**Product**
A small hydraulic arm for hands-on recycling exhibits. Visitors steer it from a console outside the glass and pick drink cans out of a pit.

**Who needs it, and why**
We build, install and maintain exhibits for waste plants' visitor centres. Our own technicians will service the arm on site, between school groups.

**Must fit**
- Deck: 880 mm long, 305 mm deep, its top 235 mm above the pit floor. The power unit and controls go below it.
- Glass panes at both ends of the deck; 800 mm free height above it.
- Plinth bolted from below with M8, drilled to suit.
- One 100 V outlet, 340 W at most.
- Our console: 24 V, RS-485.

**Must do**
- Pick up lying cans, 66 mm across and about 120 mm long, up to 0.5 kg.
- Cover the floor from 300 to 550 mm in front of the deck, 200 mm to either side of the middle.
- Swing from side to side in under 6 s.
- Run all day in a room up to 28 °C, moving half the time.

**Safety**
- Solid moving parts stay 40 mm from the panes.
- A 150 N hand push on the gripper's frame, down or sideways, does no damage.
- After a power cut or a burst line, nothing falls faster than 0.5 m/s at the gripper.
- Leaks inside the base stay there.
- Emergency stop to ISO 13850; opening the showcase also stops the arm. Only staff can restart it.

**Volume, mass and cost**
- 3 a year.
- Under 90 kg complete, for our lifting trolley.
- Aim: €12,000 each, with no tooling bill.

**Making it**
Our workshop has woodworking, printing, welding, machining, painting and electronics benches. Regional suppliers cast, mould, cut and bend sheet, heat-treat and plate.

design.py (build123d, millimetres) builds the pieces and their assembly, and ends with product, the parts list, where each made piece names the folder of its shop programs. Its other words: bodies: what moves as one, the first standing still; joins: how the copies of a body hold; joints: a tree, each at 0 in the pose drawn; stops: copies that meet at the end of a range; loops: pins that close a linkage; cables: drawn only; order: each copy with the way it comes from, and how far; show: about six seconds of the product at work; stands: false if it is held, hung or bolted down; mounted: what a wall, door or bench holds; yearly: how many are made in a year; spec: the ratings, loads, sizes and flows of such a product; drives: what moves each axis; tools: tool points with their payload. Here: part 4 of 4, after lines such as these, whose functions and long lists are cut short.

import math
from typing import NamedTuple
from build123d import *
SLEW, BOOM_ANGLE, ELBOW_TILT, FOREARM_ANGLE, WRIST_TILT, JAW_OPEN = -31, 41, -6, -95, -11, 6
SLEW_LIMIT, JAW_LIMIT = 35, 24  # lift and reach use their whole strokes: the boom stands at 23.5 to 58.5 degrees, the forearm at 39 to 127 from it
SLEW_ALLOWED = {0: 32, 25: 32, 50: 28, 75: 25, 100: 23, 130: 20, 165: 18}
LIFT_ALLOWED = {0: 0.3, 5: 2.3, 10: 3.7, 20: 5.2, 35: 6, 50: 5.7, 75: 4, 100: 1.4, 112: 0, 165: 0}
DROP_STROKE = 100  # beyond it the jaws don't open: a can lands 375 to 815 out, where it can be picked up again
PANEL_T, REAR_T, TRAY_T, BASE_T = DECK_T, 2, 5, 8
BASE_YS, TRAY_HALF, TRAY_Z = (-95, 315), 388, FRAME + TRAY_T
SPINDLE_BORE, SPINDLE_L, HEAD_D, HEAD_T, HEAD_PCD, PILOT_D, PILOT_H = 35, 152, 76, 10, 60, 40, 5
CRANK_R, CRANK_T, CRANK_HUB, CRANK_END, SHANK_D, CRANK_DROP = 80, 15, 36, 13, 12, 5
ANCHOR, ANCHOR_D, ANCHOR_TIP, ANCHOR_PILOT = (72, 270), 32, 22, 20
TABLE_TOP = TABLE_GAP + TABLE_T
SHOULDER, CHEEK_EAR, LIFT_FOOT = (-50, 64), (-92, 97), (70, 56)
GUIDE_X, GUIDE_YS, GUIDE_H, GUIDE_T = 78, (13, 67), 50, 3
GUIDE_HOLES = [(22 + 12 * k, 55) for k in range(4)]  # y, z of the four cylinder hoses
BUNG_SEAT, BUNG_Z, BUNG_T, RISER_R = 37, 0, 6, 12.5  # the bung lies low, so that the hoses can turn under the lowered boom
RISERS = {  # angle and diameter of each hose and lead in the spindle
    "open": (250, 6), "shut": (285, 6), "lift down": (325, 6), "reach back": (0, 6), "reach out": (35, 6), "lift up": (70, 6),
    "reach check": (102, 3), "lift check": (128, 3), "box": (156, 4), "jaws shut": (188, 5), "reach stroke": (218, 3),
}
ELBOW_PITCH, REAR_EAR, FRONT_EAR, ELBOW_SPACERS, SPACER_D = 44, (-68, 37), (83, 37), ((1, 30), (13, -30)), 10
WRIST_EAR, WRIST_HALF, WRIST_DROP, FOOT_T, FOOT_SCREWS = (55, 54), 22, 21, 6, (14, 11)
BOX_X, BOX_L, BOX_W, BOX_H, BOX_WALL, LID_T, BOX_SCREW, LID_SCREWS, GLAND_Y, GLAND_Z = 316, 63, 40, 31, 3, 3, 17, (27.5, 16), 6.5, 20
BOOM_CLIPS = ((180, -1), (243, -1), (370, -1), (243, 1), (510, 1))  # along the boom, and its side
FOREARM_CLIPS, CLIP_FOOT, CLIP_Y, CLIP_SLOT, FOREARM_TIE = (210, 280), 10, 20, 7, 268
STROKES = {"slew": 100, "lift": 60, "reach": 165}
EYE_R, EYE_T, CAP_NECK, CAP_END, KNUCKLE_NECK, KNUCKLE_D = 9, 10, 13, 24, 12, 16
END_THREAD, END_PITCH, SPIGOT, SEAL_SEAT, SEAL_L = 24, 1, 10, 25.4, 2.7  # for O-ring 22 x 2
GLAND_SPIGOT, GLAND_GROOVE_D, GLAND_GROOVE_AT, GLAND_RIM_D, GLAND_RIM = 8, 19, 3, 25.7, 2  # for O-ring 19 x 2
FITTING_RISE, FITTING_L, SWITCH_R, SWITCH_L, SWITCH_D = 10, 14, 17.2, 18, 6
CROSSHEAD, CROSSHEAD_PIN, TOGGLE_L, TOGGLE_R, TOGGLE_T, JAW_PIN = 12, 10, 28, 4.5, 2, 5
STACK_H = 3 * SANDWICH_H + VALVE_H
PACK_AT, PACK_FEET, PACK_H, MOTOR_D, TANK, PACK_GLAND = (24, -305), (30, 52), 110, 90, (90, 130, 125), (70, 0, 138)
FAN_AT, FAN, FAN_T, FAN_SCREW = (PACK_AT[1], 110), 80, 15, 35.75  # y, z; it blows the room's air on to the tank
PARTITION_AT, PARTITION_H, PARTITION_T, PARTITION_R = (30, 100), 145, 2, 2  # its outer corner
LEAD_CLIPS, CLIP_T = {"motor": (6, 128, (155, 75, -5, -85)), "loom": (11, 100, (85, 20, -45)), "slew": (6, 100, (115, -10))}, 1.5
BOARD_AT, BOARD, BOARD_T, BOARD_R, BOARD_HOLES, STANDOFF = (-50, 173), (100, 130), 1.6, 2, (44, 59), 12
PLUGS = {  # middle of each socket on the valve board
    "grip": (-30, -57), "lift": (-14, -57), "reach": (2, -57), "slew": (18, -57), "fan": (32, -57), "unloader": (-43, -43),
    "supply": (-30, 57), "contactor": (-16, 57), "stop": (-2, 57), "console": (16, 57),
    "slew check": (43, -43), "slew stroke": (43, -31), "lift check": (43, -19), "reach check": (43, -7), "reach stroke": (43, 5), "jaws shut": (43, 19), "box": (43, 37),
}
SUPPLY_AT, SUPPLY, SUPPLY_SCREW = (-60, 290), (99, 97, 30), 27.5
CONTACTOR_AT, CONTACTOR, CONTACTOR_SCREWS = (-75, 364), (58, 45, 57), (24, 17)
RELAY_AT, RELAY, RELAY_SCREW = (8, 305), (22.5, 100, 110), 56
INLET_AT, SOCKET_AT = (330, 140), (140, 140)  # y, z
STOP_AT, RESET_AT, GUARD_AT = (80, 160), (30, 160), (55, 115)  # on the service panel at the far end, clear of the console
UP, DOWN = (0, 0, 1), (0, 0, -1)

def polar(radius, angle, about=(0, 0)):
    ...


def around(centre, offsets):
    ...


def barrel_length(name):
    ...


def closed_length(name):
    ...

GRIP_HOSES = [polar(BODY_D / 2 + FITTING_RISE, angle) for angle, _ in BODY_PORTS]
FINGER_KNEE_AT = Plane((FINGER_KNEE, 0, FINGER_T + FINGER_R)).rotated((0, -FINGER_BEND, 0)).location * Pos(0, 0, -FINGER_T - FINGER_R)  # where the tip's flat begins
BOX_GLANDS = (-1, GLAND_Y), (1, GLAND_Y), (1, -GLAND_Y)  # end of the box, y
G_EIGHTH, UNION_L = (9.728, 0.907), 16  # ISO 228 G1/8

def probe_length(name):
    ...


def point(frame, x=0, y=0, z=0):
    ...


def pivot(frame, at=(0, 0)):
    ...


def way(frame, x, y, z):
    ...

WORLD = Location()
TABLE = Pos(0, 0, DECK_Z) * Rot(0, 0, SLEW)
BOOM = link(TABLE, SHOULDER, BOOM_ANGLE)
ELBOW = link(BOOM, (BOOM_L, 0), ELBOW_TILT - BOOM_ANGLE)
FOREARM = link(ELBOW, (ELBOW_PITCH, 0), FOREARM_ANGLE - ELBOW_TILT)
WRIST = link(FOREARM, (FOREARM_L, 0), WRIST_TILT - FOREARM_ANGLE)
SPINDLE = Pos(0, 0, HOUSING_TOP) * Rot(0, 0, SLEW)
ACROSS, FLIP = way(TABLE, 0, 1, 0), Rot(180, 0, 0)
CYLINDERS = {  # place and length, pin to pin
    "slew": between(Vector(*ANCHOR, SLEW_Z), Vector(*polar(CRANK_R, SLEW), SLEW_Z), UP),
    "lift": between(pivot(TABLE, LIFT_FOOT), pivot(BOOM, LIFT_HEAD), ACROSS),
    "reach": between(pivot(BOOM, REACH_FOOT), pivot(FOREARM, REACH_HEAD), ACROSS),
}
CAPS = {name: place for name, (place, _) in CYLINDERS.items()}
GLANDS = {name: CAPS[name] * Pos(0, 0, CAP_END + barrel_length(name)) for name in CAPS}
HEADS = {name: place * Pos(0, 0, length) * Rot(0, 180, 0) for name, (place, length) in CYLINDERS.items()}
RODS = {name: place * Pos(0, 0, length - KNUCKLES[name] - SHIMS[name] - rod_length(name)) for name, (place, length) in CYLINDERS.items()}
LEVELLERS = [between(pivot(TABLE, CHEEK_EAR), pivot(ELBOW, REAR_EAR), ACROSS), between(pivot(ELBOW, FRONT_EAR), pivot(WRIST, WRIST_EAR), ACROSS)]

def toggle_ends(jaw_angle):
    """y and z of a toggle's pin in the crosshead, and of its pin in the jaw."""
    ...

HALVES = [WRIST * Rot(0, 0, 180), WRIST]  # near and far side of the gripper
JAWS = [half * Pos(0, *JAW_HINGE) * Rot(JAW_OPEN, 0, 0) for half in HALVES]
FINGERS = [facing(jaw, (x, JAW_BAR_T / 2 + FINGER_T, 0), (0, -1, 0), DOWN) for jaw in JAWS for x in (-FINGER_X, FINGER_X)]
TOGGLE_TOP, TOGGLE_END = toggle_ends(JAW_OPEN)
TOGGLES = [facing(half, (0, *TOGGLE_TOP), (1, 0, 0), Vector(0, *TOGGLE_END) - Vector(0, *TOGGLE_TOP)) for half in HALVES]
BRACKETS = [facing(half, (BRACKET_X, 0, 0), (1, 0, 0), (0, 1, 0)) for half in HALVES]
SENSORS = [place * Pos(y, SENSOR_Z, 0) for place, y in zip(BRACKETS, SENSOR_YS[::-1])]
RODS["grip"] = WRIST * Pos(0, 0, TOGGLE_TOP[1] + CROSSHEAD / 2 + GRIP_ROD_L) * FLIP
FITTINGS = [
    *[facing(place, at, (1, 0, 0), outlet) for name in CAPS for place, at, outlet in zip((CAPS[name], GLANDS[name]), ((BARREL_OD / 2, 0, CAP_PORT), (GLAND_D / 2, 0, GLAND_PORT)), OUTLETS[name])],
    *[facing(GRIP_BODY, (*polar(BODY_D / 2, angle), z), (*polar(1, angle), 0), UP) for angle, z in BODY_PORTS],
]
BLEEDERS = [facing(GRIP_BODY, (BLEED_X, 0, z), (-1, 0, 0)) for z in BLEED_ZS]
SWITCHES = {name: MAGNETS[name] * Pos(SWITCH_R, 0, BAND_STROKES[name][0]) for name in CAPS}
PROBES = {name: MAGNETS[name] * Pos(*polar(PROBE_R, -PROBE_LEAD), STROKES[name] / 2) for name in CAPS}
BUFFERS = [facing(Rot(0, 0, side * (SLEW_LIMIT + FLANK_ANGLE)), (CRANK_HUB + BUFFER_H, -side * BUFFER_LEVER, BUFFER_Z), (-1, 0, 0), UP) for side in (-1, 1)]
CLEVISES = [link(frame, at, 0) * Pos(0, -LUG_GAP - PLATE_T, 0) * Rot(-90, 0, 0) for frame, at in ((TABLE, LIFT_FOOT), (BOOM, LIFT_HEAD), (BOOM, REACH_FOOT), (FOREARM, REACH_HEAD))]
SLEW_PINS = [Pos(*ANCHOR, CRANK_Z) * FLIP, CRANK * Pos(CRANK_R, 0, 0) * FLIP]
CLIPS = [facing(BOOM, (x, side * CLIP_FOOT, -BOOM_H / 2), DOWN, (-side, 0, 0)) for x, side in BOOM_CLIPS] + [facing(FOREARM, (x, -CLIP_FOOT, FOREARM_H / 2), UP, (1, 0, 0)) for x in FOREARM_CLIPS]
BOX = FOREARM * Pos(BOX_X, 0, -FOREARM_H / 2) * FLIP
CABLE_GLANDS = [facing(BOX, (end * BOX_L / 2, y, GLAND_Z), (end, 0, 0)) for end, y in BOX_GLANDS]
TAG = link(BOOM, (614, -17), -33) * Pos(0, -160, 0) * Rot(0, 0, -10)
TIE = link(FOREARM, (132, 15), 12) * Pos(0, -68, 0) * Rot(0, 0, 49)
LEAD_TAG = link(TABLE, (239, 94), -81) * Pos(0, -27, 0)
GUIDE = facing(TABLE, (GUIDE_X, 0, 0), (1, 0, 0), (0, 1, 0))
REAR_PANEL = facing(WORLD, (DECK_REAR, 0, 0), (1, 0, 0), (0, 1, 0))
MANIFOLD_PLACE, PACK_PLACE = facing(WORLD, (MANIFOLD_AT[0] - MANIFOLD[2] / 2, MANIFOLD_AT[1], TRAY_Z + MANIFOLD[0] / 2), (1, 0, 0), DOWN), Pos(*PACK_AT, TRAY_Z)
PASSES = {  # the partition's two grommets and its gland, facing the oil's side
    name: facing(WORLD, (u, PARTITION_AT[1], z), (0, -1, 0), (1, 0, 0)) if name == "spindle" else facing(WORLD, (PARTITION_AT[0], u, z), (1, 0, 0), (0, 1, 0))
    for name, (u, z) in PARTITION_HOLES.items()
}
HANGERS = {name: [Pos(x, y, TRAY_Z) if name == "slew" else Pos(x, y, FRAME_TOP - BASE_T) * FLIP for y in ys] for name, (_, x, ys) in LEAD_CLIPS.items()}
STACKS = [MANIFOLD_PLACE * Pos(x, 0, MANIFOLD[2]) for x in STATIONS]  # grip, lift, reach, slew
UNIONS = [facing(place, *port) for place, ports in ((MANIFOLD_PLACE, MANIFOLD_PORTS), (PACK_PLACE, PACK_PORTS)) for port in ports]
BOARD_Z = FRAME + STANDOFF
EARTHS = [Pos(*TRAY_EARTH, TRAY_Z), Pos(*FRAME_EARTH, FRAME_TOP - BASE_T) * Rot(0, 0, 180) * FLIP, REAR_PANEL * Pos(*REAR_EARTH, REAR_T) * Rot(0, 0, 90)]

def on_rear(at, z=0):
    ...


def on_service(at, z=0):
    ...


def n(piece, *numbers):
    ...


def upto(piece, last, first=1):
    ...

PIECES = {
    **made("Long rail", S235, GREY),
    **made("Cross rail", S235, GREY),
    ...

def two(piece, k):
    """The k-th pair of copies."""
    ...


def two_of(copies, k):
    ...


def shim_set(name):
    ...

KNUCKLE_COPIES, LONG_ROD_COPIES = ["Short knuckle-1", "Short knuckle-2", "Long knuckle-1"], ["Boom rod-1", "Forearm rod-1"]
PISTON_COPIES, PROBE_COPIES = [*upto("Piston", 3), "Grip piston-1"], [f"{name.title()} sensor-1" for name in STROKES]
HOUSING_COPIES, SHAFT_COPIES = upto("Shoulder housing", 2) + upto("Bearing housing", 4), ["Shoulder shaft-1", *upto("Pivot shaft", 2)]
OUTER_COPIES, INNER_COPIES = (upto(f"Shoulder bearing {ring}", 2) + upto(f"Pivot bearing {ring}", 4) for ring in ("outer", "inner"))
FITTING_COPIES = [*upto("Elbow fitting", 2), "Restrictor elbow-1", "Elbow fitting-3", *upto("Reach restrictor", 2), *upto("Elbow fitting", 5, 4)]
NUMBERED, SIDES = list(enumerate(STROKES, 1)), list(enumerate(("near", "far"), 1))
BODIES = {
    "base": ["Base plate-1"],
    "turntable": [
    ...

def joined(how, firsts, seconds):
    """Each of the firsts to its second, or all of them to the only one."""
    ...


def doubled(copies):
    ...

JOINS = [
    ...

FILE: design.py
    *joined("crimp", upto("Plinth rivet nut", 4) + upto("Tray rivet nut", 4), doubled(two("Long rail", 1)) * 2),
    *joined("crimp", upto("Rear rivet nut", 6), ["Long rail-1"] * 3 + ["Long rail-3"] * 3),
    *joined("crimp", upto("Wall rivet nut", 6), ["Long rail-2"] * 3 + ["Long rail-4"] * 3),
    *joined("crimp", upto("End rivet nut", 8), doubled(upto("Cross rail", 4))),
    *joined("crimp", upto("Arm rivet nut", 9), ["Boom tube-1"] * 5 + ["Forearm tube-1"] * 4),
    *joined("press", OUTER_COPIES, HOUSING_COPIES),
    *joined("press", upto("Clevis pin", 4), ["Lift lug-1", "Boom lug-1", "Boom lug-1", "Forearm lug-1"]),
    *joined("press", upto("Cross pin", 5), ["Cheek-1", *doubled(["Elbow plate-1", "Wrist plate-1"])]),
    *joined("press", two("Wrist bearing outer", 1), ["Wrist eye-1"]),
    *joined("press", upto("Boss bush", 8), doubled(upto("Rod boss", 4))),
    *joined("press", upto("Eye bush", 6), [eye for k, _ in NUMBERED for eye in (f"Cap-{k}", KNUCKLE_COPIES[k - 1])]),
    *joined("press", upto("Guide bush", 4), [*upto("Gland", 3), "Grip body-1"]),
    *joined("press", upto("Rod wiper", 4), [*upto("Gland", 3), "Grip body-1"]),
    *joined("press", upto("Hinge pin", 4), doubled(two("Jaw bracket", 1))),
    *joined("snap", upto("Guide grommet", 4), ["Hose guide-1"]),
    *joined("snap", two("Plate grommet", 1), ["Top plate-1"]),
    *joined("snap", two("Partition grommet", 1), ["Partition-1"]),
    *joined("clamp", upto("Switch band", 6), doubled([f"{name.title()} barrel-1" for name in STROKES])),
    *joined("clamp", upto("Reed switch", 3), n("Switch band", 1, 3, 5)),
    *joined("clamp", doubled(PROBE_COPIES), upto("Switch band", 6)),
    ["Forearm tie-1", "Forearm tube-1", "tie"],
    *joined("glue", upto("Finger pad", 4), upto("Finger", 4)),
    ["Dust ring-1", "Deck-1", "glue"],
]


def hinge(name, on, moves, at, axis=-ACROSS, **more):
    return {"name": name, "type": "hinge", "on": on, "moves": moves, "at": at, "axis": axis, **more}


def slide(name, on, moves, place, **more):
    return {"name": name, "type": "slide", "on": on, "moves": moves, "at": point(place), "axis": way(place, *UP), **more}


def loop(first, second, at, axis=ACROSS):
    return {"between": [first, second], "at": at, "axis": axis}


def slew_length(angle):
    return math.dist(ANCHOR, polar(CRANK_R, angle))


def stroke(name, length):
    return round(length - CYLINDERS[name][1], 2)


JAW_AXIS = way(WRIST, 1, 0, 0)
ENDS = {"slew": [slew_length(angle) for angle in (SLEW_LIMIT, -SLEW_LIMIT)], **{name: [closed_length(name) + out for out in (0, STROKES[name])] for name in ("lift", "reach")}}
GRIP_RANGE = [round(TOGGLE_TOP[1] - toggle_ends(angle)[0][1], 1) for angle in (0.2, JAW_LIMIT)]
AFTER = {  # where the interlocks free each one's whole stroke
    "lift": {"slew": -SLEW, "reach stroke": stroke("reach", closed_length("reach") + 115)},
    "reach": {"slew": -SLEW, "lift stroke": stroke("lift", closed_length("lift") + max(LIFT_ALLOWED.values()))},
}
JOINTS = [
    hinge("slew", "base", "turntable", point(TABLE), UP, range=[-SLEW_LIMIT - SLEW, SLEW_LIMIT - SLEW]),
    hinge("shoulder", "turntable", "boom", pivot(BOOM)),
    hinge("slew cylinder pin", "base", "slew barrel", point(CAPS["slew"]), UP),
    hinge("lift cylinder pin", "turntable", "lift barrel", point(CAPS["lift"])),
    hinge("reach cylinder pin", "boom", "reach barrel", point(CAPS["reach"])),
    *[slide(f"{name} stroke", f"{name} barrel", f"{name} ram", RODS[name], range=[stroke(name, end) for end in ENDS[name]], **{"after": AFTER[name]} if name in AFTER else {}) for name in STROKES],
    hinge("elbow plate", "boom", "elbow plates", pivot(ELBOW)),
    hinge("elbow", "elbow plates", "forearm", pivot(FOREARM)),
    hinge("wrist", "forearm", "gripper", pivot(WRIST)),
    hinge("boom rod pin", "turntable", "boom rod", pivot(TABLE, CHEEK_EAR)),
    hinge("forearm rod pin", "elbow plates", "forearm rod", pivot(ELBOW, FRONT_EAR)),
    slide("grip", "gripper", "grip ram", RODS["grip"], range=GRIP_RANGE),
    *[hinge(f"{side} jaw hinge", "gripper", f"{side} jaw", point(JAWS[k - 1]), way(JAWS[k - 1], 1, 0, 0)) for k, side in SIDES],
    *[hinge(f"{side} toggle pin", "grip ram", f"{side} toggle", point(TOGGLES[k - 1]), JAW_AXIS) for k, side in SIDES],
]
LOOPS = [
    loop("slew ram", "turntable", point(HEADS["slew"]), UP),
    loop("lift ram", "boom", point(HEADS["lift"])),
    loop("boom rod", "elbow plates", pivot(ELBOW, REAR_EAR)),
    loop("reach ram", "forearm", point(HEADS["reach"])),
    loop("forearm rod", "gripper", pivot(WRIST, WRIST_EAR)),
    *[loop(f"{side} toggle", f"{side} jaw", point(TOGGLES[k - 1], TOGGLE_L), JAW_AXIS) for k, side in SIDES],
]
STOPS = [{"joint": "slew", "at": side * SLEW_LIMIT - SLEW, "between": ["Crank-1", buffer]} for side, buffer in zip((-1, 1), two("Buffer", 1))]
# A 22 mm bore pushes 380 N and pulls 300 N for each MPa. The reducing valves in line P are set to 1 MPa for the slew, 1.5 for the reach and 0.8 for the grip.
# The lift rises on the pump's 4.5 MPa, and needs 2.6 at worst; its own reducer, in line B, holds only its rod side to 1.5.
# The throttles give the slew 0.39 L/min, the lift 0.34, the reach 0.5 and the grip 0.23; two axes at once share the pump's 0.8.
# Peak is the stall force on the side that carries the load; rated is what seals and hoses leave of it.
# The port reliefs lie between pilot checks and cylinders, and open at 4.5 MPa on the lift, 2.5 on the reach and 2 on slew and grip:
# a hand that leans on the arm makes it give way, and no hose or barrel sees more than the pump's pressure.
# The brake is the oil that the pilot check valves shut in
DRIVES = [
    {"joint": "slew stroke", "by": ["Slew barrel-1", "Piston-1"], "rated": 220, "peak": 300, "speed": 17, "brake": True},
    {"joint": "lift stroke", "by": ["Lift barrel-1", "Piston-2"], "rated": 1500, "peak": 1710, "speed": 15, "brake": True},
    {"joint": "reach stroke", "by": ["Reach barrel-1", "Piston-3"], "rated": 380, "peak": 450, "speed": 22, "brake": True},
    {"joint": "grip", "by": ["Grip body-1", "Grip piston-1"], "rated": 200, "peak": 240, "speed": 10, "brake": True},
]
FRAMES = {"base": WORLD, "turntable": TABLE, "boom": BOOM, "forearm": FOREARM, "gripper": WRIST, **{f"{name} barrel": place for name, place in CAPS.items()}}
ALONG, BACK, NEAR, FAR = (1, 0, 0), (-1, 0, 0), (0, -1, 0), (0, 1, 0)
HOSE, PLUG_H = 6, 9


def via(body, x, y, z, heading=None, frame=None):
    frame = frame or FRAMES[body]
    return [body, point(frame, x, y, z), heading and way(frame, *heading)]


def cable(d, finish, *stations):
    """A station without a heading is passed on the arc through its neighbours."""
    through = [list(s) for s in stations]
    for before, here, after in zip(through, through[1:], through[2:]):
        come, go = here[1] - before[1], after[1] - here[1]
        here[2] = here[2] or (come / come.length**2 + go / go.length**2).normalized()
    return {"d": d, "finish": finish, "through": through}


def hose(*stations):
    return cable(HOSE, "#a8944a plastic", *stations)


def lead(d, *stations):
    return cable(d, "black rubber", *stations)


def earth(k, x, *stations):
    """From the inlet's earth terminal to a lug."""
    return cable(2.5, "#8db030 plastic", via("base", x, 14, -30, DOWN, on_rear(INLET_AT)), *stations, via("base", 16.5, 0, 2, BACK, EARTHS[k]))


def union_end(k, sense=1):
    return via("base", 0, 0, UNION_L, (0, 0, sense), UNIONS[k])


def fitting_end(body, k):
    return via(body, FITTING_L, 0, FITTING_RISE, BACK, FITTINGS[k])


def switch_end(name, end):
    return via(f"{name} barrel", 0, 0, end * SWITCH_L / 2, (0, 0, end), SWITCHES[name])


def probe_end(name, end):
    return via(f"{name} barrel", 0, 0, end * probe_length(name) / 2, (0, 0, end), PROBES[name])


def hung(name, seat=(0, 0)):
    """Through that row of P-clips, from the partition toward the power pack."""
    return [via("base", seat[0], y, LEAD_CLIPS[name][0] / 2 + CLIP_T + seat[1], FAR, place) for place in HANGERS[name] for y in (-5, 5)]


def on_tray(k):
    """Through a slew hose's P-clip, toward the cylinder."""
    return [via("base", 0, y, HOSE / 2 + CLIP_T, FAR, HANGERS["slew"][k]) for y in (-5, 5)]


def loom(angle):
    """At that angle round the loom's middle, toward the partition."""
    return backward(hung("loom", polar(3.5, angle)))


def into_box(k):
    """Through a cable gland to the terminal strip."""
    end, y = BOX_GLANDS[k]
    return [via("forearm", 0, 0, z, DOWN, CABLE_GLANDS[k]) for z in (13, -5)] + [via("forearm", end * 10, 0.7 * y, BOX_WALL + 13, (-end, 0, -0.6), BOX)]


def backward(stations):
    return [[body, at, -heading] for body, at, heading in stations[::-1]]


def sensor_end(k):
    return via("gripper", 0, 0, 24.5, UP, SENSORS[k])


def plug(name):
    """Over and down into a socket of the valve board."""
    return via("base", *around(BOARD_AT, [PLUGS[name]])[0], BOARD_Z + BOARD_T + PLUG_H, DOWN)


def riser(name, side=-90, z=44):
    """Fanned out toward that side at level z, then up through the spindle and its bung."""
    angle = RISERS[name][0]
    seat, off = polar(RISER_R, angle), (angle + SLEW - side + 180) % 360 - 180
    foot, out = point(SPINDLE, *seat, 4 - SPINDLE_L), Vector(*polar(1, side + 0.6 * off))
    corner = foot + out * (foot.Z - z)
    return [via("base", corner.X, corner.Y, z, tuple(-out)), via("base", *foot, UP), via("turntable", *seat, TABLE_TOP + BUNG_Z + BUNG_T + 1, UP)]


def passing(name, k=0, radius=5.8):
    """Through a grommet of the partition, from the oil's side, at the k-th of seven places round its bore."""
    return via("base", *polar(radius, k * 360 / 7), -PARTITION_T / 2, DOWN, PASSES[name])


def faller(name, k):
    """Down through the spindle, and through the partition."""
    return [*backward(riser(name, 105, 56)), passing("spindle", k)]


def guide(k):
    return via("turntable", GUIDE_X + GUIDE_T / 2, *GUIDE_HOLES[k], ALONG)


def clipped(k, depth, sense=1):
    body = "boom" if k < len(BOOM_CLIPS) else "forearm"
    along = way(FRAMES[body], sense, 0, 0)
    return [[body, point(CLIPS[k], 0, CLIP_Y - CLIP_FOOT, depth) + along * step, along] for step in (-8, 8)]


def taped(body, place, out=0):
    return [via(body, x, 0, out, ALONG, place) for x in (-8, 8)]


def arch(side):
    """A gripper hose along the boom, across the elbow and down the forearm; side 1 is the outer one of the pair."""
    out = side * (HOSE / 2 + 0.3)
    on_boom, on_forearm = ([station for k in clips for station in clipped(k, depth)] for clips, depth in (((0, 1, 2), 10 - out), ((5, 6), 10 + out)))
    return [*on_boom, via("boom", 482, -52, -15 + out), *taped("boom", TAG, out), via("forearm", 72 - out, -156, -28 + out / 2), *taped("forearm", TIE, out), *on_forearm]


def valve_lead(k, *rise):
    """From a valve's plug up to the loom, which keeps its lay as far as the partition."""
    return [via("base", 0, 35, STACK_H + 7, FAR, STACKS[k]), *[via("base", *at) for at in rise], *loom(-72 * (k + 1)), passing("valves", k + 2)]


def relay_end(y):
    return via("base", 0, y, RELAY[2], DOWN, Pos(*RELAY_AT, TRAY_Z))


def contactor_end(x, y, heading):
    return via("base", *around(CONTACTOR_AT, [(x, y)])[0], TRAY_Z + CONTACTOR[2], heading)


# Hoses are hard PA12, 6 x 3, for 6 MPa at 40 C. Each free span bows out sideways by the slack that its joint's whole range takes
# The gripper's hoses are 60 longer than the way across the opened elbow, and the jaws-shut lead 100; loops that hang free are drawn as if their points went with the nearest link
# Mains, 100 V 4.8 A from the fused inlet, in three cores: through the contactor (9 A) and the tank's thermostat to the power pack's 200 W motor, and to the power supply.
# Rear panel, tray and frame each have an earth lead and a stud on bare metal.
# The start button starts the pump, which runs on for five minutes after the last move: twelve starts an hour at most. Between moves its oil goes back through the open unloading valve.
# A held stick shuts that valve, and 4.5 MPa x 0.8 L/min make 60 W of heat. At half duty the fan's air over tank and valves (3 W/K) keeps the oil 10 K above the room.
# 24 V 3.2 A from the power supply to the valve board's 2.5 A fuse, and from there to fan and safety relay (0.08 A each); 5 V 40 mA from the board's converter for its controller.
# The safety relay's contacts lie in the 24 V of all coils: they drop the contactor, and the valves centre and lock. Only the key switch resets it.
# Its two channels run in series through the stop button, the showcase's door switch (by the guard socket) and the console's stop button (by the console socket).
# The coils of the four valves and the unloading valve (0.33 A) and the contactor's (0.13 A) each have a MOSFET (2 A) and a diode on the board; each valve has a lead of its own.
# The position sensors (24 V, 0.04 A each) send 4 to 20 mA to the board, which shuts a valve early by its 50 ms of lag wherever the interlocks' next limit would be passed,
# and raises the lift first where the reach would bring the fingertips lower. Each sensor is checked whenever its piston passes the reed switch, the lift's just before a landing:
# a reading 0.5 off, a signal under 3.5 mA or a stroke that doesn't follow its valve drops the contactor. Even at a stall the lift presses the fingers down with 180 N at most.
# The lift's position sensor and the jaws-open sensor share the junction box's cable; the other two, the three reed switches and the jaws-shut sensor have their own leads to the board.
# Plugs on the board are alike only where their pin-out is: JST VH for supply (2 poles) and safety relay (3), XH for single coils (2), valves (3) and console (4),
# PH for reed switches (2), sensors (3) and junction box (4), and Molex KK for the fan.
# The motor's lead is oil-proof, gripped by a gland at the partition and one on the motor, and clipped every 80 between them; the valves' leads have a row of clips of their own.
# The console (sticks, start, grip and stop buttons) stands in a cabinet of its own, and reaches the board's RS-485 port through the console socket.
CABLES = [
    hose(union_end(10), via("base", 21, -293, 185), via("base", 14, -265, 181), via("base", 13, -253, 159), via("base", 16, -248, 144), union_end(8, -1)),
    hose(union_end(11), via("base", 27, -317, 212), via("base", 36, -256, 183), via("base", 34, -255, 141), via("base", 24, -246, 84), union_end(9, -1)),
    hose(union_end(6), via("base", 38, -63, 43), via("base", 74, -8, 40), *on_tray(0), via("base", 112, 178, 61), fitting_end("slew barrel", 0)),
    hose(union_end(7), via("base", 60, -72, 46), *on_tray(1), via("base", 105, 38, 58), fitting_end("slew barrel", 1)),
    hose(
        union_end(2), via("base", 55, -78, 79), via("base", 73, -64, 65), *riser("lift up"), via("turntable", 23, 27, 59), guide(3), via("lift barrel", 26, 72, 81),
        via("lift barrel", 25, 63, 92), via("lift barrel", 23, 20, 94), fitting_end("lift barrel", 2),
    ),
    hose(union_end(3), via("base", 15, -50, 44), *riser("lift down"), via("turntable", 20, -1, 46), guide(0), via("lift barrel", 42, 14, 39), fitting_end("lift barrel", 3)),
    hose(
        union_end(4), via("base", 45, -72, 68), via("base", 57, -45, 52), *riser("reach out"), via("turntable", 28, 23, 58), guide(2), via("lift barrel", 33, 74, 68),
        via("lift barrel", 23, 87, 117), via("lift barrel", 13, 19, 174), fitting_end("reach barrel", 4),
    ),
    hose(
        union_end(5), via("base", 42, -76, 64), *riser("reach back"), via("turntable", 29, 16, 55), guide(1), via("lift barrel", 20, 82, 94), via("lift barrel", 23, 111, 112),
        via("reach barrel", 32, 96, 21), via("reach barrel", 25, 12, 116), fitting_end("reach barrel", 5),
    ),
    hose(
        union_end(0), via("base", -34, -50, 46), *riser("open"), via("turntable", -3, -15, 40), via("boom", 91, -58, -37), *arch(1),
        via("forearm", 352, 31, 39), via("gripper", 30, 38, 43), via("gripper", *GRIP_HOSES[0], -WRIST_DROP + 4, DOWN), fitting_end("gripper", 6),
    ),
    hose(
        union_end(1), via("base", -11, -57, 45), *riser("shut"), via("turntable", 5, -14, 38), via("boom", 100, -60, -43), *arch(-1),
        via("forearm", 343, 26, 15), via("gripper", -5, 39, 31), via("gripper", *GRIP_HOSES[1], -WRIST_DROP + 4, DOWN), fitting_end("gripper", 7),
    ),
    lead(
        5, sensor_end(1), via("gripper", 110, -33, -101), via("gripper", 117, -42, -44), via("gripper", 98, -68, 27), via("forearm", 285, -149, 52), via("forearm", 228, -181, -23),
        via("forearm", 245, -166, -83), via("boom", 489, -140, -115), via("boom", 515, -98, -58), via("boom", 547, 0, -29), *clipped(4, 5, -1), *clipped(3, 5, -1), via("boom", 102, 72, -26),
        via("turntable", 15, 17, 56), *faller("jaws shut", 4), via("base", -16, 159, 94), plug("jaws shut"),
    ),
    lead(
        4, *backward(into_box(2)), via("forearm", 384, 19, -21), via("forearm", 366, 46, 20), via("forearm", 303, 44, 37), via("forearm", 207, 29, 22), via("forearm", 111, 33, 20),
        via("forearm", 52, 35, -29), via("boom", 605, 27, -23), *clipped(4, 10, -1), *clipped(3, 10, -1), via("boom", 99, 58, -33), via("turntable", -1, 20, 62),
        *faller("box", 5), via("base", -8, 157, 90), plug("box"),
    ),
    lead(
        3, probe_end("lift", 1), via("lift barrel", 31, 22, 131), via("boom", 254, -17, -103), *taped("turntable", LEAD_TAG), via("turntable", 259, -40, 8), via("turntable", 320, -109, 16),
        via("forearm", 432, -187, -85), via("forearm", 344, -79, -76), via("forearm", 264, -63, -64), *into_box(0),
    ),
    lead(3, sensor_end(0), via("gripper", -93, -32, -102), via("gripper", -82, -18, -55), via("forearm", 416, -10, -60), *into_box(1)),
    lead(3, switch_end("lift", -1), via("turntable", 51, 18, 67), via("turntable", 13, 15, 59), *faller("lift check", 6), via("base", -20, 132, 86), plug("lift check")),
    lead(
        3, probe_end("reach", -1), via("boom", 290, 1, -80), via("boom", 208, -41, -48), via("boom", 110, -47, -27), via("turntable", -5, -9, 33), *faller("reach stroke", 3),
        via("base", -25, 147, 97), plug("reach stroke"),
    ),
    lead(
        3, switch_end("reach", -1), via("boom", 303, 30, -40), *clipped(3, 14.5, -1), via("boom", 81, 62, -49), via("turntable", 5, 25, 50),
        *faller("reach check", 0), via("base", -16, 146, 94), plug("reach check"),
    ),
    lead(3, switch_end("slew", 1), via("base", 50, 184, 102), via("base", 47, 166, 131), passing("valves", 0), via("base", -5, 143, 114), plug("slew check")),
    lead(3, probe_end("slew", -1), via("base", 61, 250, 116), via("base", 59, 225, 133), via("base", 56, 171, 131), passing("valves", 6), via("base", -3, 148, 113), plug("slew stroke")),
    lead(4, *valve_lead(0, (143, -115, 173), (123, -96, 198)), via("base", -44, 132, 120), plug("grip")),
    lead(4, *valve_lead(1, (145, -111, 140), (105, -72, 196)), via("base", -34, 131, 119), plug("lift")),
    lead(4, *valve_lead(2, (149, -110, 117), (108, -76, 184)), via("base", -25, 131, 119), plug("reach")),
    lead(4, *valve_lead(3, (147, -105, 90), (116, -77, 178)), via("base", -19, 132, 115), plug("slew")),
    lead(
        3, via("base", 0, -MOTOR_D / 2 - 32, 22, NEAR, PACK_PLACE), via("base", 51, -408, 94), via("base", 62, -338, 144), via("base", 94, -146, 188), *loom(0),
        passing("valves", 1), via("base", -47, 142, 120), plug("unloader"),
    ),
    lead(
        3, via("base", FAN / 2, 0, REAR_T + FAN_T / 2, ALONG, REAR_PANEL * Pos(*FAN_AT)), via("base", -91, -125, 108), via("base", -47, 36, 106), passing("spindle", 2),
        via("base", -15, 122, 76), plug("fan"),
    ),
    lead(6, via("base", 0, 0, -30, DOWN, on_rear(INLET_AT)), via("base", -67, 336, 130), contactor_end(14, -12, DOWN)),
    lead(4, via("base", 8, 14, -30, DOWN, on_rear(INLET_AT)), via("base", -37, 314, 112), via("base", SUPPLY_AT[0] + 42, SUPPLY_AT[1] + 18, TRAY_Z + 17, DOWN)),
    earth(0, -4, via("base", -26, 350, 126), via("base", 7, 370, 59)),
    earth(1, -8, via("base", -44, 313, 188), via("base", -29, 303, 202)),
    earth(2, -12, via("base", -74, 359, 157), via("base", -79, 370, 157)),
    lead(
        6, contactor_end(10, 10, UP), via("base", -46, 341, 149), via("base", -16, 244, 154), *[via("base", 0, 0, z, UP, PASSES["motor"]) for z in (-8, 22)], *hung("motor"),
        via("base", 110, -189, 199), via("base", 97, -281, 204), via("base", *PACK_GLAND, DOWN, PACK_PLACE),
    ),
    lead(4, via("base", SUPPLY_AT[0] + 42, SUPPLY_AT[1] - 18, TRAY_Z + 17, UP), via("base", -54, 241, 88), plug("supply")),
    lead(3, contactor_end(-6, -14, UP), via("base", -70, 271, 108), plug("contactor")),
    lead(4, via("base", 0, 0, -18, DOWN, on_rear(SOCKET_AT)), via("base", -49, 190, 109), plug("console")),
    lead(4, *backward([plug("stop")]), via("base", -22, 247, 173), relay_end(-42)),
    lead(4, via("base", 6, 0, -18, DOWN, on_rear(SOCKET_AT)), via("base", -29, 205, 171), via("base", -12, 237, 176), relay_end(-28)),
    lead(4, via("base", 0, 0, -40, DOWN, on_service(STOP_AT)), via("base", -23, 340, 173), relay_end(14)),
    lead(4, via("base", 0, 0, -18, DOWN, on_service(GUARD_AT)), via("base", -29, 372, 153), via("base", -6, 347, 168), relay_end(28)),
    lead(3, via("base", 0, 0, -40, DOWN, on_service(RESET_AT)), via("base", 3, 358, 162), relay_end(42)),
]


def put(copies, frame=WORLD, side=UP, travel=40):
    return {"put": [copies] if isinstance(copies, str) else copies, "from": way(frame, *side), "travel": travel}


def led(copies, *moves):
    return {"put": copies, "path": moves}


def first(copy):
    return {"put": [copy]}

def flexed(copies):
    return {"put": copies, "in_place": "opened"}  # rings are stretched on, but rod seals are folded into their grooves


def group(name, *steps):
    return {"group": name, "steps": list(steps)}


def from_both(*pairs, travel=30):
    """Each (near copies, far copies) goes on along the pivots."""
    return [put(copies, TABLE, side, travel) for both in pairs for copies, side in zip(both, (NEAR, FAR))]


def piston_group(k, name):
    rings = two("Piston seal", k) + (n("Magnet band", k) if name in STROKES else [])
    return group(f"{name} piston", first(f"{name.title()} rod-1"), flexed(n("Stud O-ring", k)), put(PISTON_COPIES[k - 1], RODS[name], DOWN), flexed(rings))


def cylinder_groups(k, name):
    place, knuckle_copy = CAPS[name], KNUCKLE_COPIES[k - 1]
    return [
        group(f"{name} cap", first(f"Cap-{k}"), put(f"Eye bush-{2 * k - 1}", place, FAR), flexed(n("O-ring", k))),
        group(f"{name} gland", first(f"Gland-{k}"), flexed(n("Rod seal", k)), put(f"Guide bush-{k}", place), put(f"Rod wiper-{k}", place), flexed(n("Gland O-ring", k))),
        group(f"{name} knuckle", first(knuckle_copy), put(f"Eye bush-{2 * k}", place, FAR)),
        piston_group(k, name),
        group(
            f"{name} cylinder", first(f"{name.title()} barrel-1"), put(f"Switch band-{2 * k - 1}", place, DOWN), put(f"Switch band-{2 * k}", place),
            put(f"Reed switch-{k}", place, DOWN), put(PROBE_COPIES[k - 1], place, DOWN, barrel_length(name)), put(f"@{name} cap", place, DOWN),
            put(f"@{name} piston", place, UP, barrel_length(name)), put(f"@{name} gland", place, UP, 160), put(f"Gland nut-{k}", place, UP, 160),
            *[put(shim, place) for shim in shim_set(name)], put(f"@{name} knuckle", place), put(two_of(FITTING_COPIES, k), place, ALONG),
        ),
    ]


def leveller_groups(k):
    place, ends = LEVELLERS[k - 1][0], ((f"Short rod-{k}", 2 * k - 1, DOWN), (LONG_ROD_COPIES[k - 1], 2 * k, UP))
    return [
        *[group(f"rod end {boss}", first(rod), put(f"Rod boss-{boss}", place, side), *from_both(two("Boss bush", boss))) for rod, boss, side in ends],
        group(f"rod {k}", first(f"Adjuster-{k}"), put(f"Coarse nut-{k}", place, DOWN), put(f"Fine nut-{k}", place), put(f"@rod end {2 * k - 1}", place, DOWN), put(f"@rod end {2 * k}", place)),
    ]


def housing_groups(k):
    return [group(f"bearing {i}", first(HOUSING_COPIES[i - 1]), put([OUTER_COPIES[i - 1], INNER_COPIES[i - 1]], TABLE, side)) for i, side in ((2 * k - 1, NEAR), (2 * k, FAR))]


def pivot_steps(k):
    bolts = two("Housing screw", 2 * k - 1), two("Housing screw", 2 * k)
    return [put(SHAFT_COPIES[k - 1], TABLE, NEAR, 90), *housing_groups(k), *from_both(two("Spacer ring", k), (f"@bearing {2 * k - 1}", f"@bearing {2 * k}"), bolts, two("Shaft washer", k), two("Shaft screw", k))]


def pin_steps(k, screws):
    return [put(f"Cross pin-{k}", TABLE, NEAR, 60), *from_both(screws)]


def clevis_steps(k):
    return [put(f"Clevis pin-{k}", TABLE, NEAR), put(f"Pin clip-{k + 2}", CLEVISES[k - 1], BACK, 12)]


def jaw_group(k):
    jaw, tip = JAWS[k - 1], FINGERS[2 * k - 1] * FINGER_KNEE_AT
    return group(
        f"jaw {k}", first(f"Jaw bar-{k}"), put(two("Finger", k), jaw, FAR), put(two("Finger screw", k), jaw, FAR),
        put(f"Cross bar-{k}", jaw, NEAR), put(two("Cross bar screw", k), jaw, FAR), put(two("Finger pad", k), tip, UP, 10),
    )


def bracket_group(k):
    place = BRACKETS[k - 1]
    return group(f"bracket {k}", first(f"Jaw bracket-{k}"), put(two("Hinge pin", k), place), put(f"Jaw sensor-{k}", place), put(f"Sensor nut-{k}", place))


def toggle_steps(k):
    place = TOGGLES[k - 1]
    return [put(two("Toggle", k), HALVES[k - 1], (0, -1, -4), 110), put(two("Toggle pin", k), place, DOWN, 70), put(two("Toggle clip", k), HALVES[k - 1], (0, -1, -4), 110)]


ORDER = [
    first("Long rail-1"), put(two("Cross rail", 1)), put("Long rail-2", side=ALONG), put("Sump plate-1"), put(upto("Leg", 4)), put("Long rail-3"), put(two("Cross rail", 2)),
    put("Base plate-1"), put("Long rail-4", side=ALONG), put(["Anchor post-1", *two("Buffer post", 1)], side=DOWN), put("Slew pin-1", side=DOWN),
    *[put(f"Buffer-{k}", place, UP, 15) for k, place in enumerate(BUFFERS, 1)], put(upto("Wall rivet nut", 6), side=ALONG),
    put(upto("Plinth rivet nut", 4), side=DOWN), put(upto("Rear rivet nut", 6), side=BACK), put(n("End rivet nut", 1, 2, 5, 6), side=NEAR), put(n("End rivet nut", 3, 4, 7, 8), side=FAR),
    led(two("Tray rivet nut", 1), (0, 0, 15), (-50, 0, 0)), led(two("Tray rivet nut", 2), (0, 0, 15), (60, 0, 0)),
    *[put(f"Earth {part}-2", side=DOWN, travel=60) for part in ("lug", "washer", "screw")],
    *[step for k, name in NUMBERED for step in cylinder_groups(k, name)],
    group("slew housing", first("Slew housing-1"), put(["Slew bearing cup-1", "Slew bearing cone-1"]), put(["Slew bearing cup-2", "Slew bearing cone-2"], side=DOWN)),
    put("@slew housing", travel=140), put(upto("Housing bolt", 6)), put("Spindle-1", travel=170), put("Key-1", SPINDLE, ALONG, 12),
    group("crank", first("Crank-1"), put("Slew pin-2", side=DOWN)),
    put("@crank", side=DOWN), put("Lock nut-1", side=DOWN),
    put("@slew cylinder", side=DOWN, travel=30), put(two("Slew washer", 1), side=DOWN, travel=15), *[put(f"Pin clip-{k}", place, BACK, 12) for k, place in enumerate(SLEW_PINS, 1)],
    group(
        "tray", first("Tray-1"), put("Partition-1"), put(upto("Standoff", 4), side=DOWN), put("Partition grommet-1", side=NEAR, travel=15),
        put(["Partition grommet-2", "Motor gland-1"], side=ALONG, travel=15), put("Motor gland nut-1", side=BACK, travel=15),
        put("Manifold-1"), put(upto("Manifold screw", 4), side=DOWN), put(upto("Union", 8), side=FAR), put(two("Union", 5), side=NEAR),
        put("Power pack-1"), put(upto("Pack screw", 4), travel=14), put(two("Union", 6)), put(upto("Port relief", 4), side=ALONG), put(upto("Holding valve", 4), side=ALONG),
        put([*upto("Reducing valve", 3), "Lift reducer-1"], side=ALONG), put(upto("Solenoid valve", 4), side=ALONG), put(upto("Valve screw", 16), side=ALONG, travel=130),
        put(two("Slew hose clip", 1)), put(two("Slew clip screw", 1)), put("Safety relay-1"), put(two("Relay screw", 1)),
        put("Valve board-1"), put(upto("Board screw", 4)), put("Power supply-1"), put(two("Supply screw", 1), side=DOWN),
        put("Contactor-1"), put(two("Contactor screw", 1)), put("Earth lug-1"), put("Earth washer-1"), put("Earth screw-1"),
    ),
    put("Deck-1"), led(upto("Deck screw", 3), (0, 0, -45), (-50, 0, 0)), led(upto("Deck screw", 6, 4), (0, 0, -45), (60, 0, 0)), put("Dust ring-1"),
    led(["@tray"], (0, 0, 4), (-320, 0, 0)), led(two("Tray screw", 1), (0, 0, 20), (-50, 0, 0)), led(two("Tray screw", 2), (0, 0, 20), (60, 0, 0)),
    *[led(copies, (0, 0, -45), (110, 0, 0)) for copies in (upto("Motor lead clip", 4) + upto("Loom clip", 3), upto("Lead clip screw", 7))],
    group("turntable", first("Turntable-1"), put(two("Lift lug", 1)), put(two("Cheek", 1)), put("Hose guide-1"), put(upto("Guide grommet", 4), GUIDE, UP, 15)),
    put("@turntable"), put(upto("Table bolt", 6)), put("Hose collar-1"), put("Hose bung-1"),
    group(
        "boom", first("Boom tube-1"), put("Boom eye-1", BOOM, BACK), put("Boom eye-2", BOOM, ALONG), put("Boom pad-1", BOOM, DOWN), put(two("Boom lug", 1), BOOM, DOWN),
        put(upto("Arm rivet nut", 5), BOOM, DOWN), put(upto("Hose clip", 5), BOOM, DOWN), put(upto("Clip screw", 5), BOOM, DOWN),
    ),
    put("@boom", BOOM, UP, 90), *pivot_steps(1),
    put("@lift cylinder", CAPS["lift"], ALONG, 50), *clevis_steps(1), *clevis_steps(2),
    group("elbow plates", first("Elbow plate-1"), put(two("Elbow spacer", 1), TABLE, FAR), put("Elbow plate-2", TABLE, FAR), *from_both((n("Spacer screw", 1, 3), n("Spacer screw", 2, 4)))),
    put("@elbow plates", BOOM, ALONG, 90), *pivot_steps(2),
    *leveller_groups(1), put("@rod 1", BOOM), *pin_steps(1, two("Pin screw", 1)), *pin_steps(2, two("Pin screw", 2)),
    group(
        "forearm", first("Forearm tube-1"), put("Elbow eye-1", FOREARM, BACK), put("Wrist eye-1", FOREARM, ALONG), put("Forearm pad-1", FOREARM, DOWN), put(two("Forearm lug", 1), FOREARM, DOWN),
        put(["Wrist bearing outer-2", "Wrist bearing inner-2"], TABLE, FAR), put("Wrist sleeve-1", TABLE, NEAR, 50), put("Wrist spacer-1", TABLE, NEAR, 50),
        put(["Wrist bearing outer-1", "Wrist bearing inner-1"], TABLE, NEAR), *from_both(two("Wrist shim", 1)),
        put(n("Arm rivet nut", 6, 7), FOREARM), put(n("Arm rivet nut", 8, 9), BOX), put("Junction box-1", BOX), put("Terminal strip-1", BOX), put(two("Box screw", 1), BOX), put("Cable gland-1", BOX, BACK, 20), put(n("Cable gland", 2, 3), BOX, ALONG, 20),
        put("Box lid-1", BOX), put(upto("Lid screw", 4), BOX), put(n("Hose clip", 6, 7), FOREARM), put(n("Clip screw", 6, 7), FOREARM),
        {"put": ["Forearm tie-1"], "in_place": "tied"},
    ),
    put("@reach cylinder", CAPS["reach"], ALONG), *clevis_steps(3),
    put("@forearm", FOREARM, UP, 80), *pivot_steps(3), *clevis_steps(4),
    group("wrist bracket", first("Wrist foot-1"), *from_both(two("Wrist plate", 1)), put("Top plate-1", WRIST, DOWN), put(upto("Foot screw", 4), WRIST, DOWN), put(two("Plate grommet", 1) + two("Plate screw", 1), WRIST, UP, 20)),
    put("@wrist bracket", FOREARM, ALONG, 80), *pin_steps(5, two("Wrist screw", 2)),
    *leveller_groups(2), put("@rod 2", FOREARM), *pin_steps(3, two("Pin screw", 3)), *pin_steps(4, two("Wrist screw", 1)),
    piston_group(4, "grip"), group("grip plug", first("Grip plug-1"), flexed(["O-ring-4"])),
    *[step for k, _ in SIDES for step in (jaw_group(k), bracket_group(k))],
    group(
        "gripper", first("Grip body-1"), flexed(["Rod seal-4"]), put("Guide bush-4", WRIST, DOWN), put("Rod wiper-4", WRIST, DOWN), put("@grip piston", WRIST, UP, 90), put("@grip plug", WRIST),
        *[put(FITTING_COPIES[k], FITTINGS[k]) for k in (6, 7)], put(two("Bleed screw", 1), BLEEDERS[0]), put("Lower plate-1", WRIST, DOWN), put(upto("Body screw", 4), WRIST, DOWN), put("Crosshead-1", WRIST, DOWN),
        put(two("Lower plate screw", 1), WRIST, UP, 60), put(upto("Post", 4), WRIST), put(upto("Post screw", 8, 5), WRIST, DOWN), put("@jaw 1", WRIST, DOWN), put("@jaw 2", WRIST, DOWN), *toggle_steps(1), *toggle_steps(2),
        put("@bracket 1", WRIST, BACK, 20), put("@bracket 2", WRIST, ALONG, 20), put(upto("Bracket screw", 4), WRIST),
    ),
    put("@gripper", WRIST, DOWN), put(upto("Post screw", 4), WRIST), put(["Hose tag-1", "Hose tie-1", "Lead tag-1"], TABLE, NEAR),
    put("Pit wall-1", side=ALONG), put(upto("Wall screw", 6), side=ALONG), put("End panel-1", side=NEAR), put(upto("End screw", 4), side=NEAR),
    group(
        "service panel", first("Service panel-1"), put(["Stop button-1", "Reset switch-1", "Guard socket-1"], side=FAR, travel=50), put(two("Socket screw", 3), side=FAR),
        put(two("Button nut", 1) + two("Socket nut", 3), side=NEAR, travel=50),
    ),
    put("@service panel", side=FAR, travel=60), put(upto("Service screw", 4), side=FAR),
    group(
        "rear panel", first("Rear panel-1"), put(["Mains inlet-1", "Console socket-1"], side=BACK, travel=50), put("Fan-1", side=ALONG), put(upto("Socket screw", 4) + upto("Fan screw", 4), side=BACK),
        put(upto("Socket nut", 4) + upto("Fan nut", 4), side=ALONG, travel=50), put("Earth bolt-1", side=BACK), *[put(copy, side=ALONG) for copy in ("Earth lug-3", "Earth washer-3", "Earth nut-1")],
    ),
    put("@rear panel", side=BACK, travel=60), put(upto("Rear screw", 6), side=BACK),
]
OPEN = GRIP_RANGE[1]
PICK_STROKE, REST = 50, {name: CYLINDERS[name][1] - closed_length(name) for name in ("lift", "reach")}
SHOW = [
    (-SLEW_ALLOWED[PICK_STROKE], 20, PICK_STROKE, OPEN, 1),
    (-SLEW_ALLOWED[PICK_STROKE], LIFT_ALLOWED[PICK_STROKE], PICK_STROKE, OPEN, 0.8),
    (-SLEW_ALLOWED[PICK_STROKE], LIFT_ALLOWED[PICK_STROKE], PICK_STROKE, 0, 0.5),
    (-15, 55, 70, 0, 1.3),
    (SLEW_ALLOWED[DROP_STROKE], 15, DROP_STROKE, 0, 1.5),
    (SLEW_ALLOWED[DROP_STROKE], 15, DROP_STROKE, OPEN, 0.5),
    (SLEW, REST["lift"], REST["reach"], 0, 1.6),
]
RELIEF_BAR, HAND, PRESSED = 45, 150, [*[f"{name.title()} barrel-1" for name in STROKES], "Grip body-1"]
CHAMBERS = {2: point(CAPS["lift"], 0, 8, CAP_END + SPIGOT + 3), 3: point(GLANDS["lift"], 0, 8, -GLAND_SPIGOT - 3)}  # both sides of the lift's piston, by their fittings

product = {
    "name": "Museum exhibit hydraulic arm",
    "yearly": 3,
    "pieces": PIECES,
    "bodies": BODIES,
    "joins": JOINS,
    "joints": JOINTS,
    "loops": LOOPS,
    "stops": STOPS,
    "drives": DRIVES,
    "tools": [{"on": "Lower plate-1", "at": point(WRIST, 0, 0, -175), "payload_kg": 0.5}],
    "cables": CABLES,
    "order": ORDER,
    "show": [{"move": {"slew": slew - SLEW, "lift stroke": lift - REST["lift"], "reach stroke": reach - REST["reach"], "grip": grip}, "seconds": seconds} for slew, lift, reach, grip, seconds in SHOW],
    "stands": False,
    "mounted": upto("Long rail", 2),  # bolted to the showcase's plinth by the four M8 rivet nuts
    "spec": {
        "grams": 70000,  # an estimate: 16 kg of arm, and the drive bay
        "volts": 100,
        "watts": 340,
        "loads": [*[{"on": "Lower plate-1", "newtons": HAND, "way": push} for push in (DOWN, ACROSS)], *[{"in": copy, "bar": RELIEF_BAR} for copy in PRESSED]],
        "flows": [{"of": "oil", "bar": RELIEF_BAR, "in": point(FITTINGS[k], FITTING_L - 2, 0, FITTING_RISE), "out": chamber, "bore": 1.4} for k, chamber in CHAMBERS.items()],
    },
}
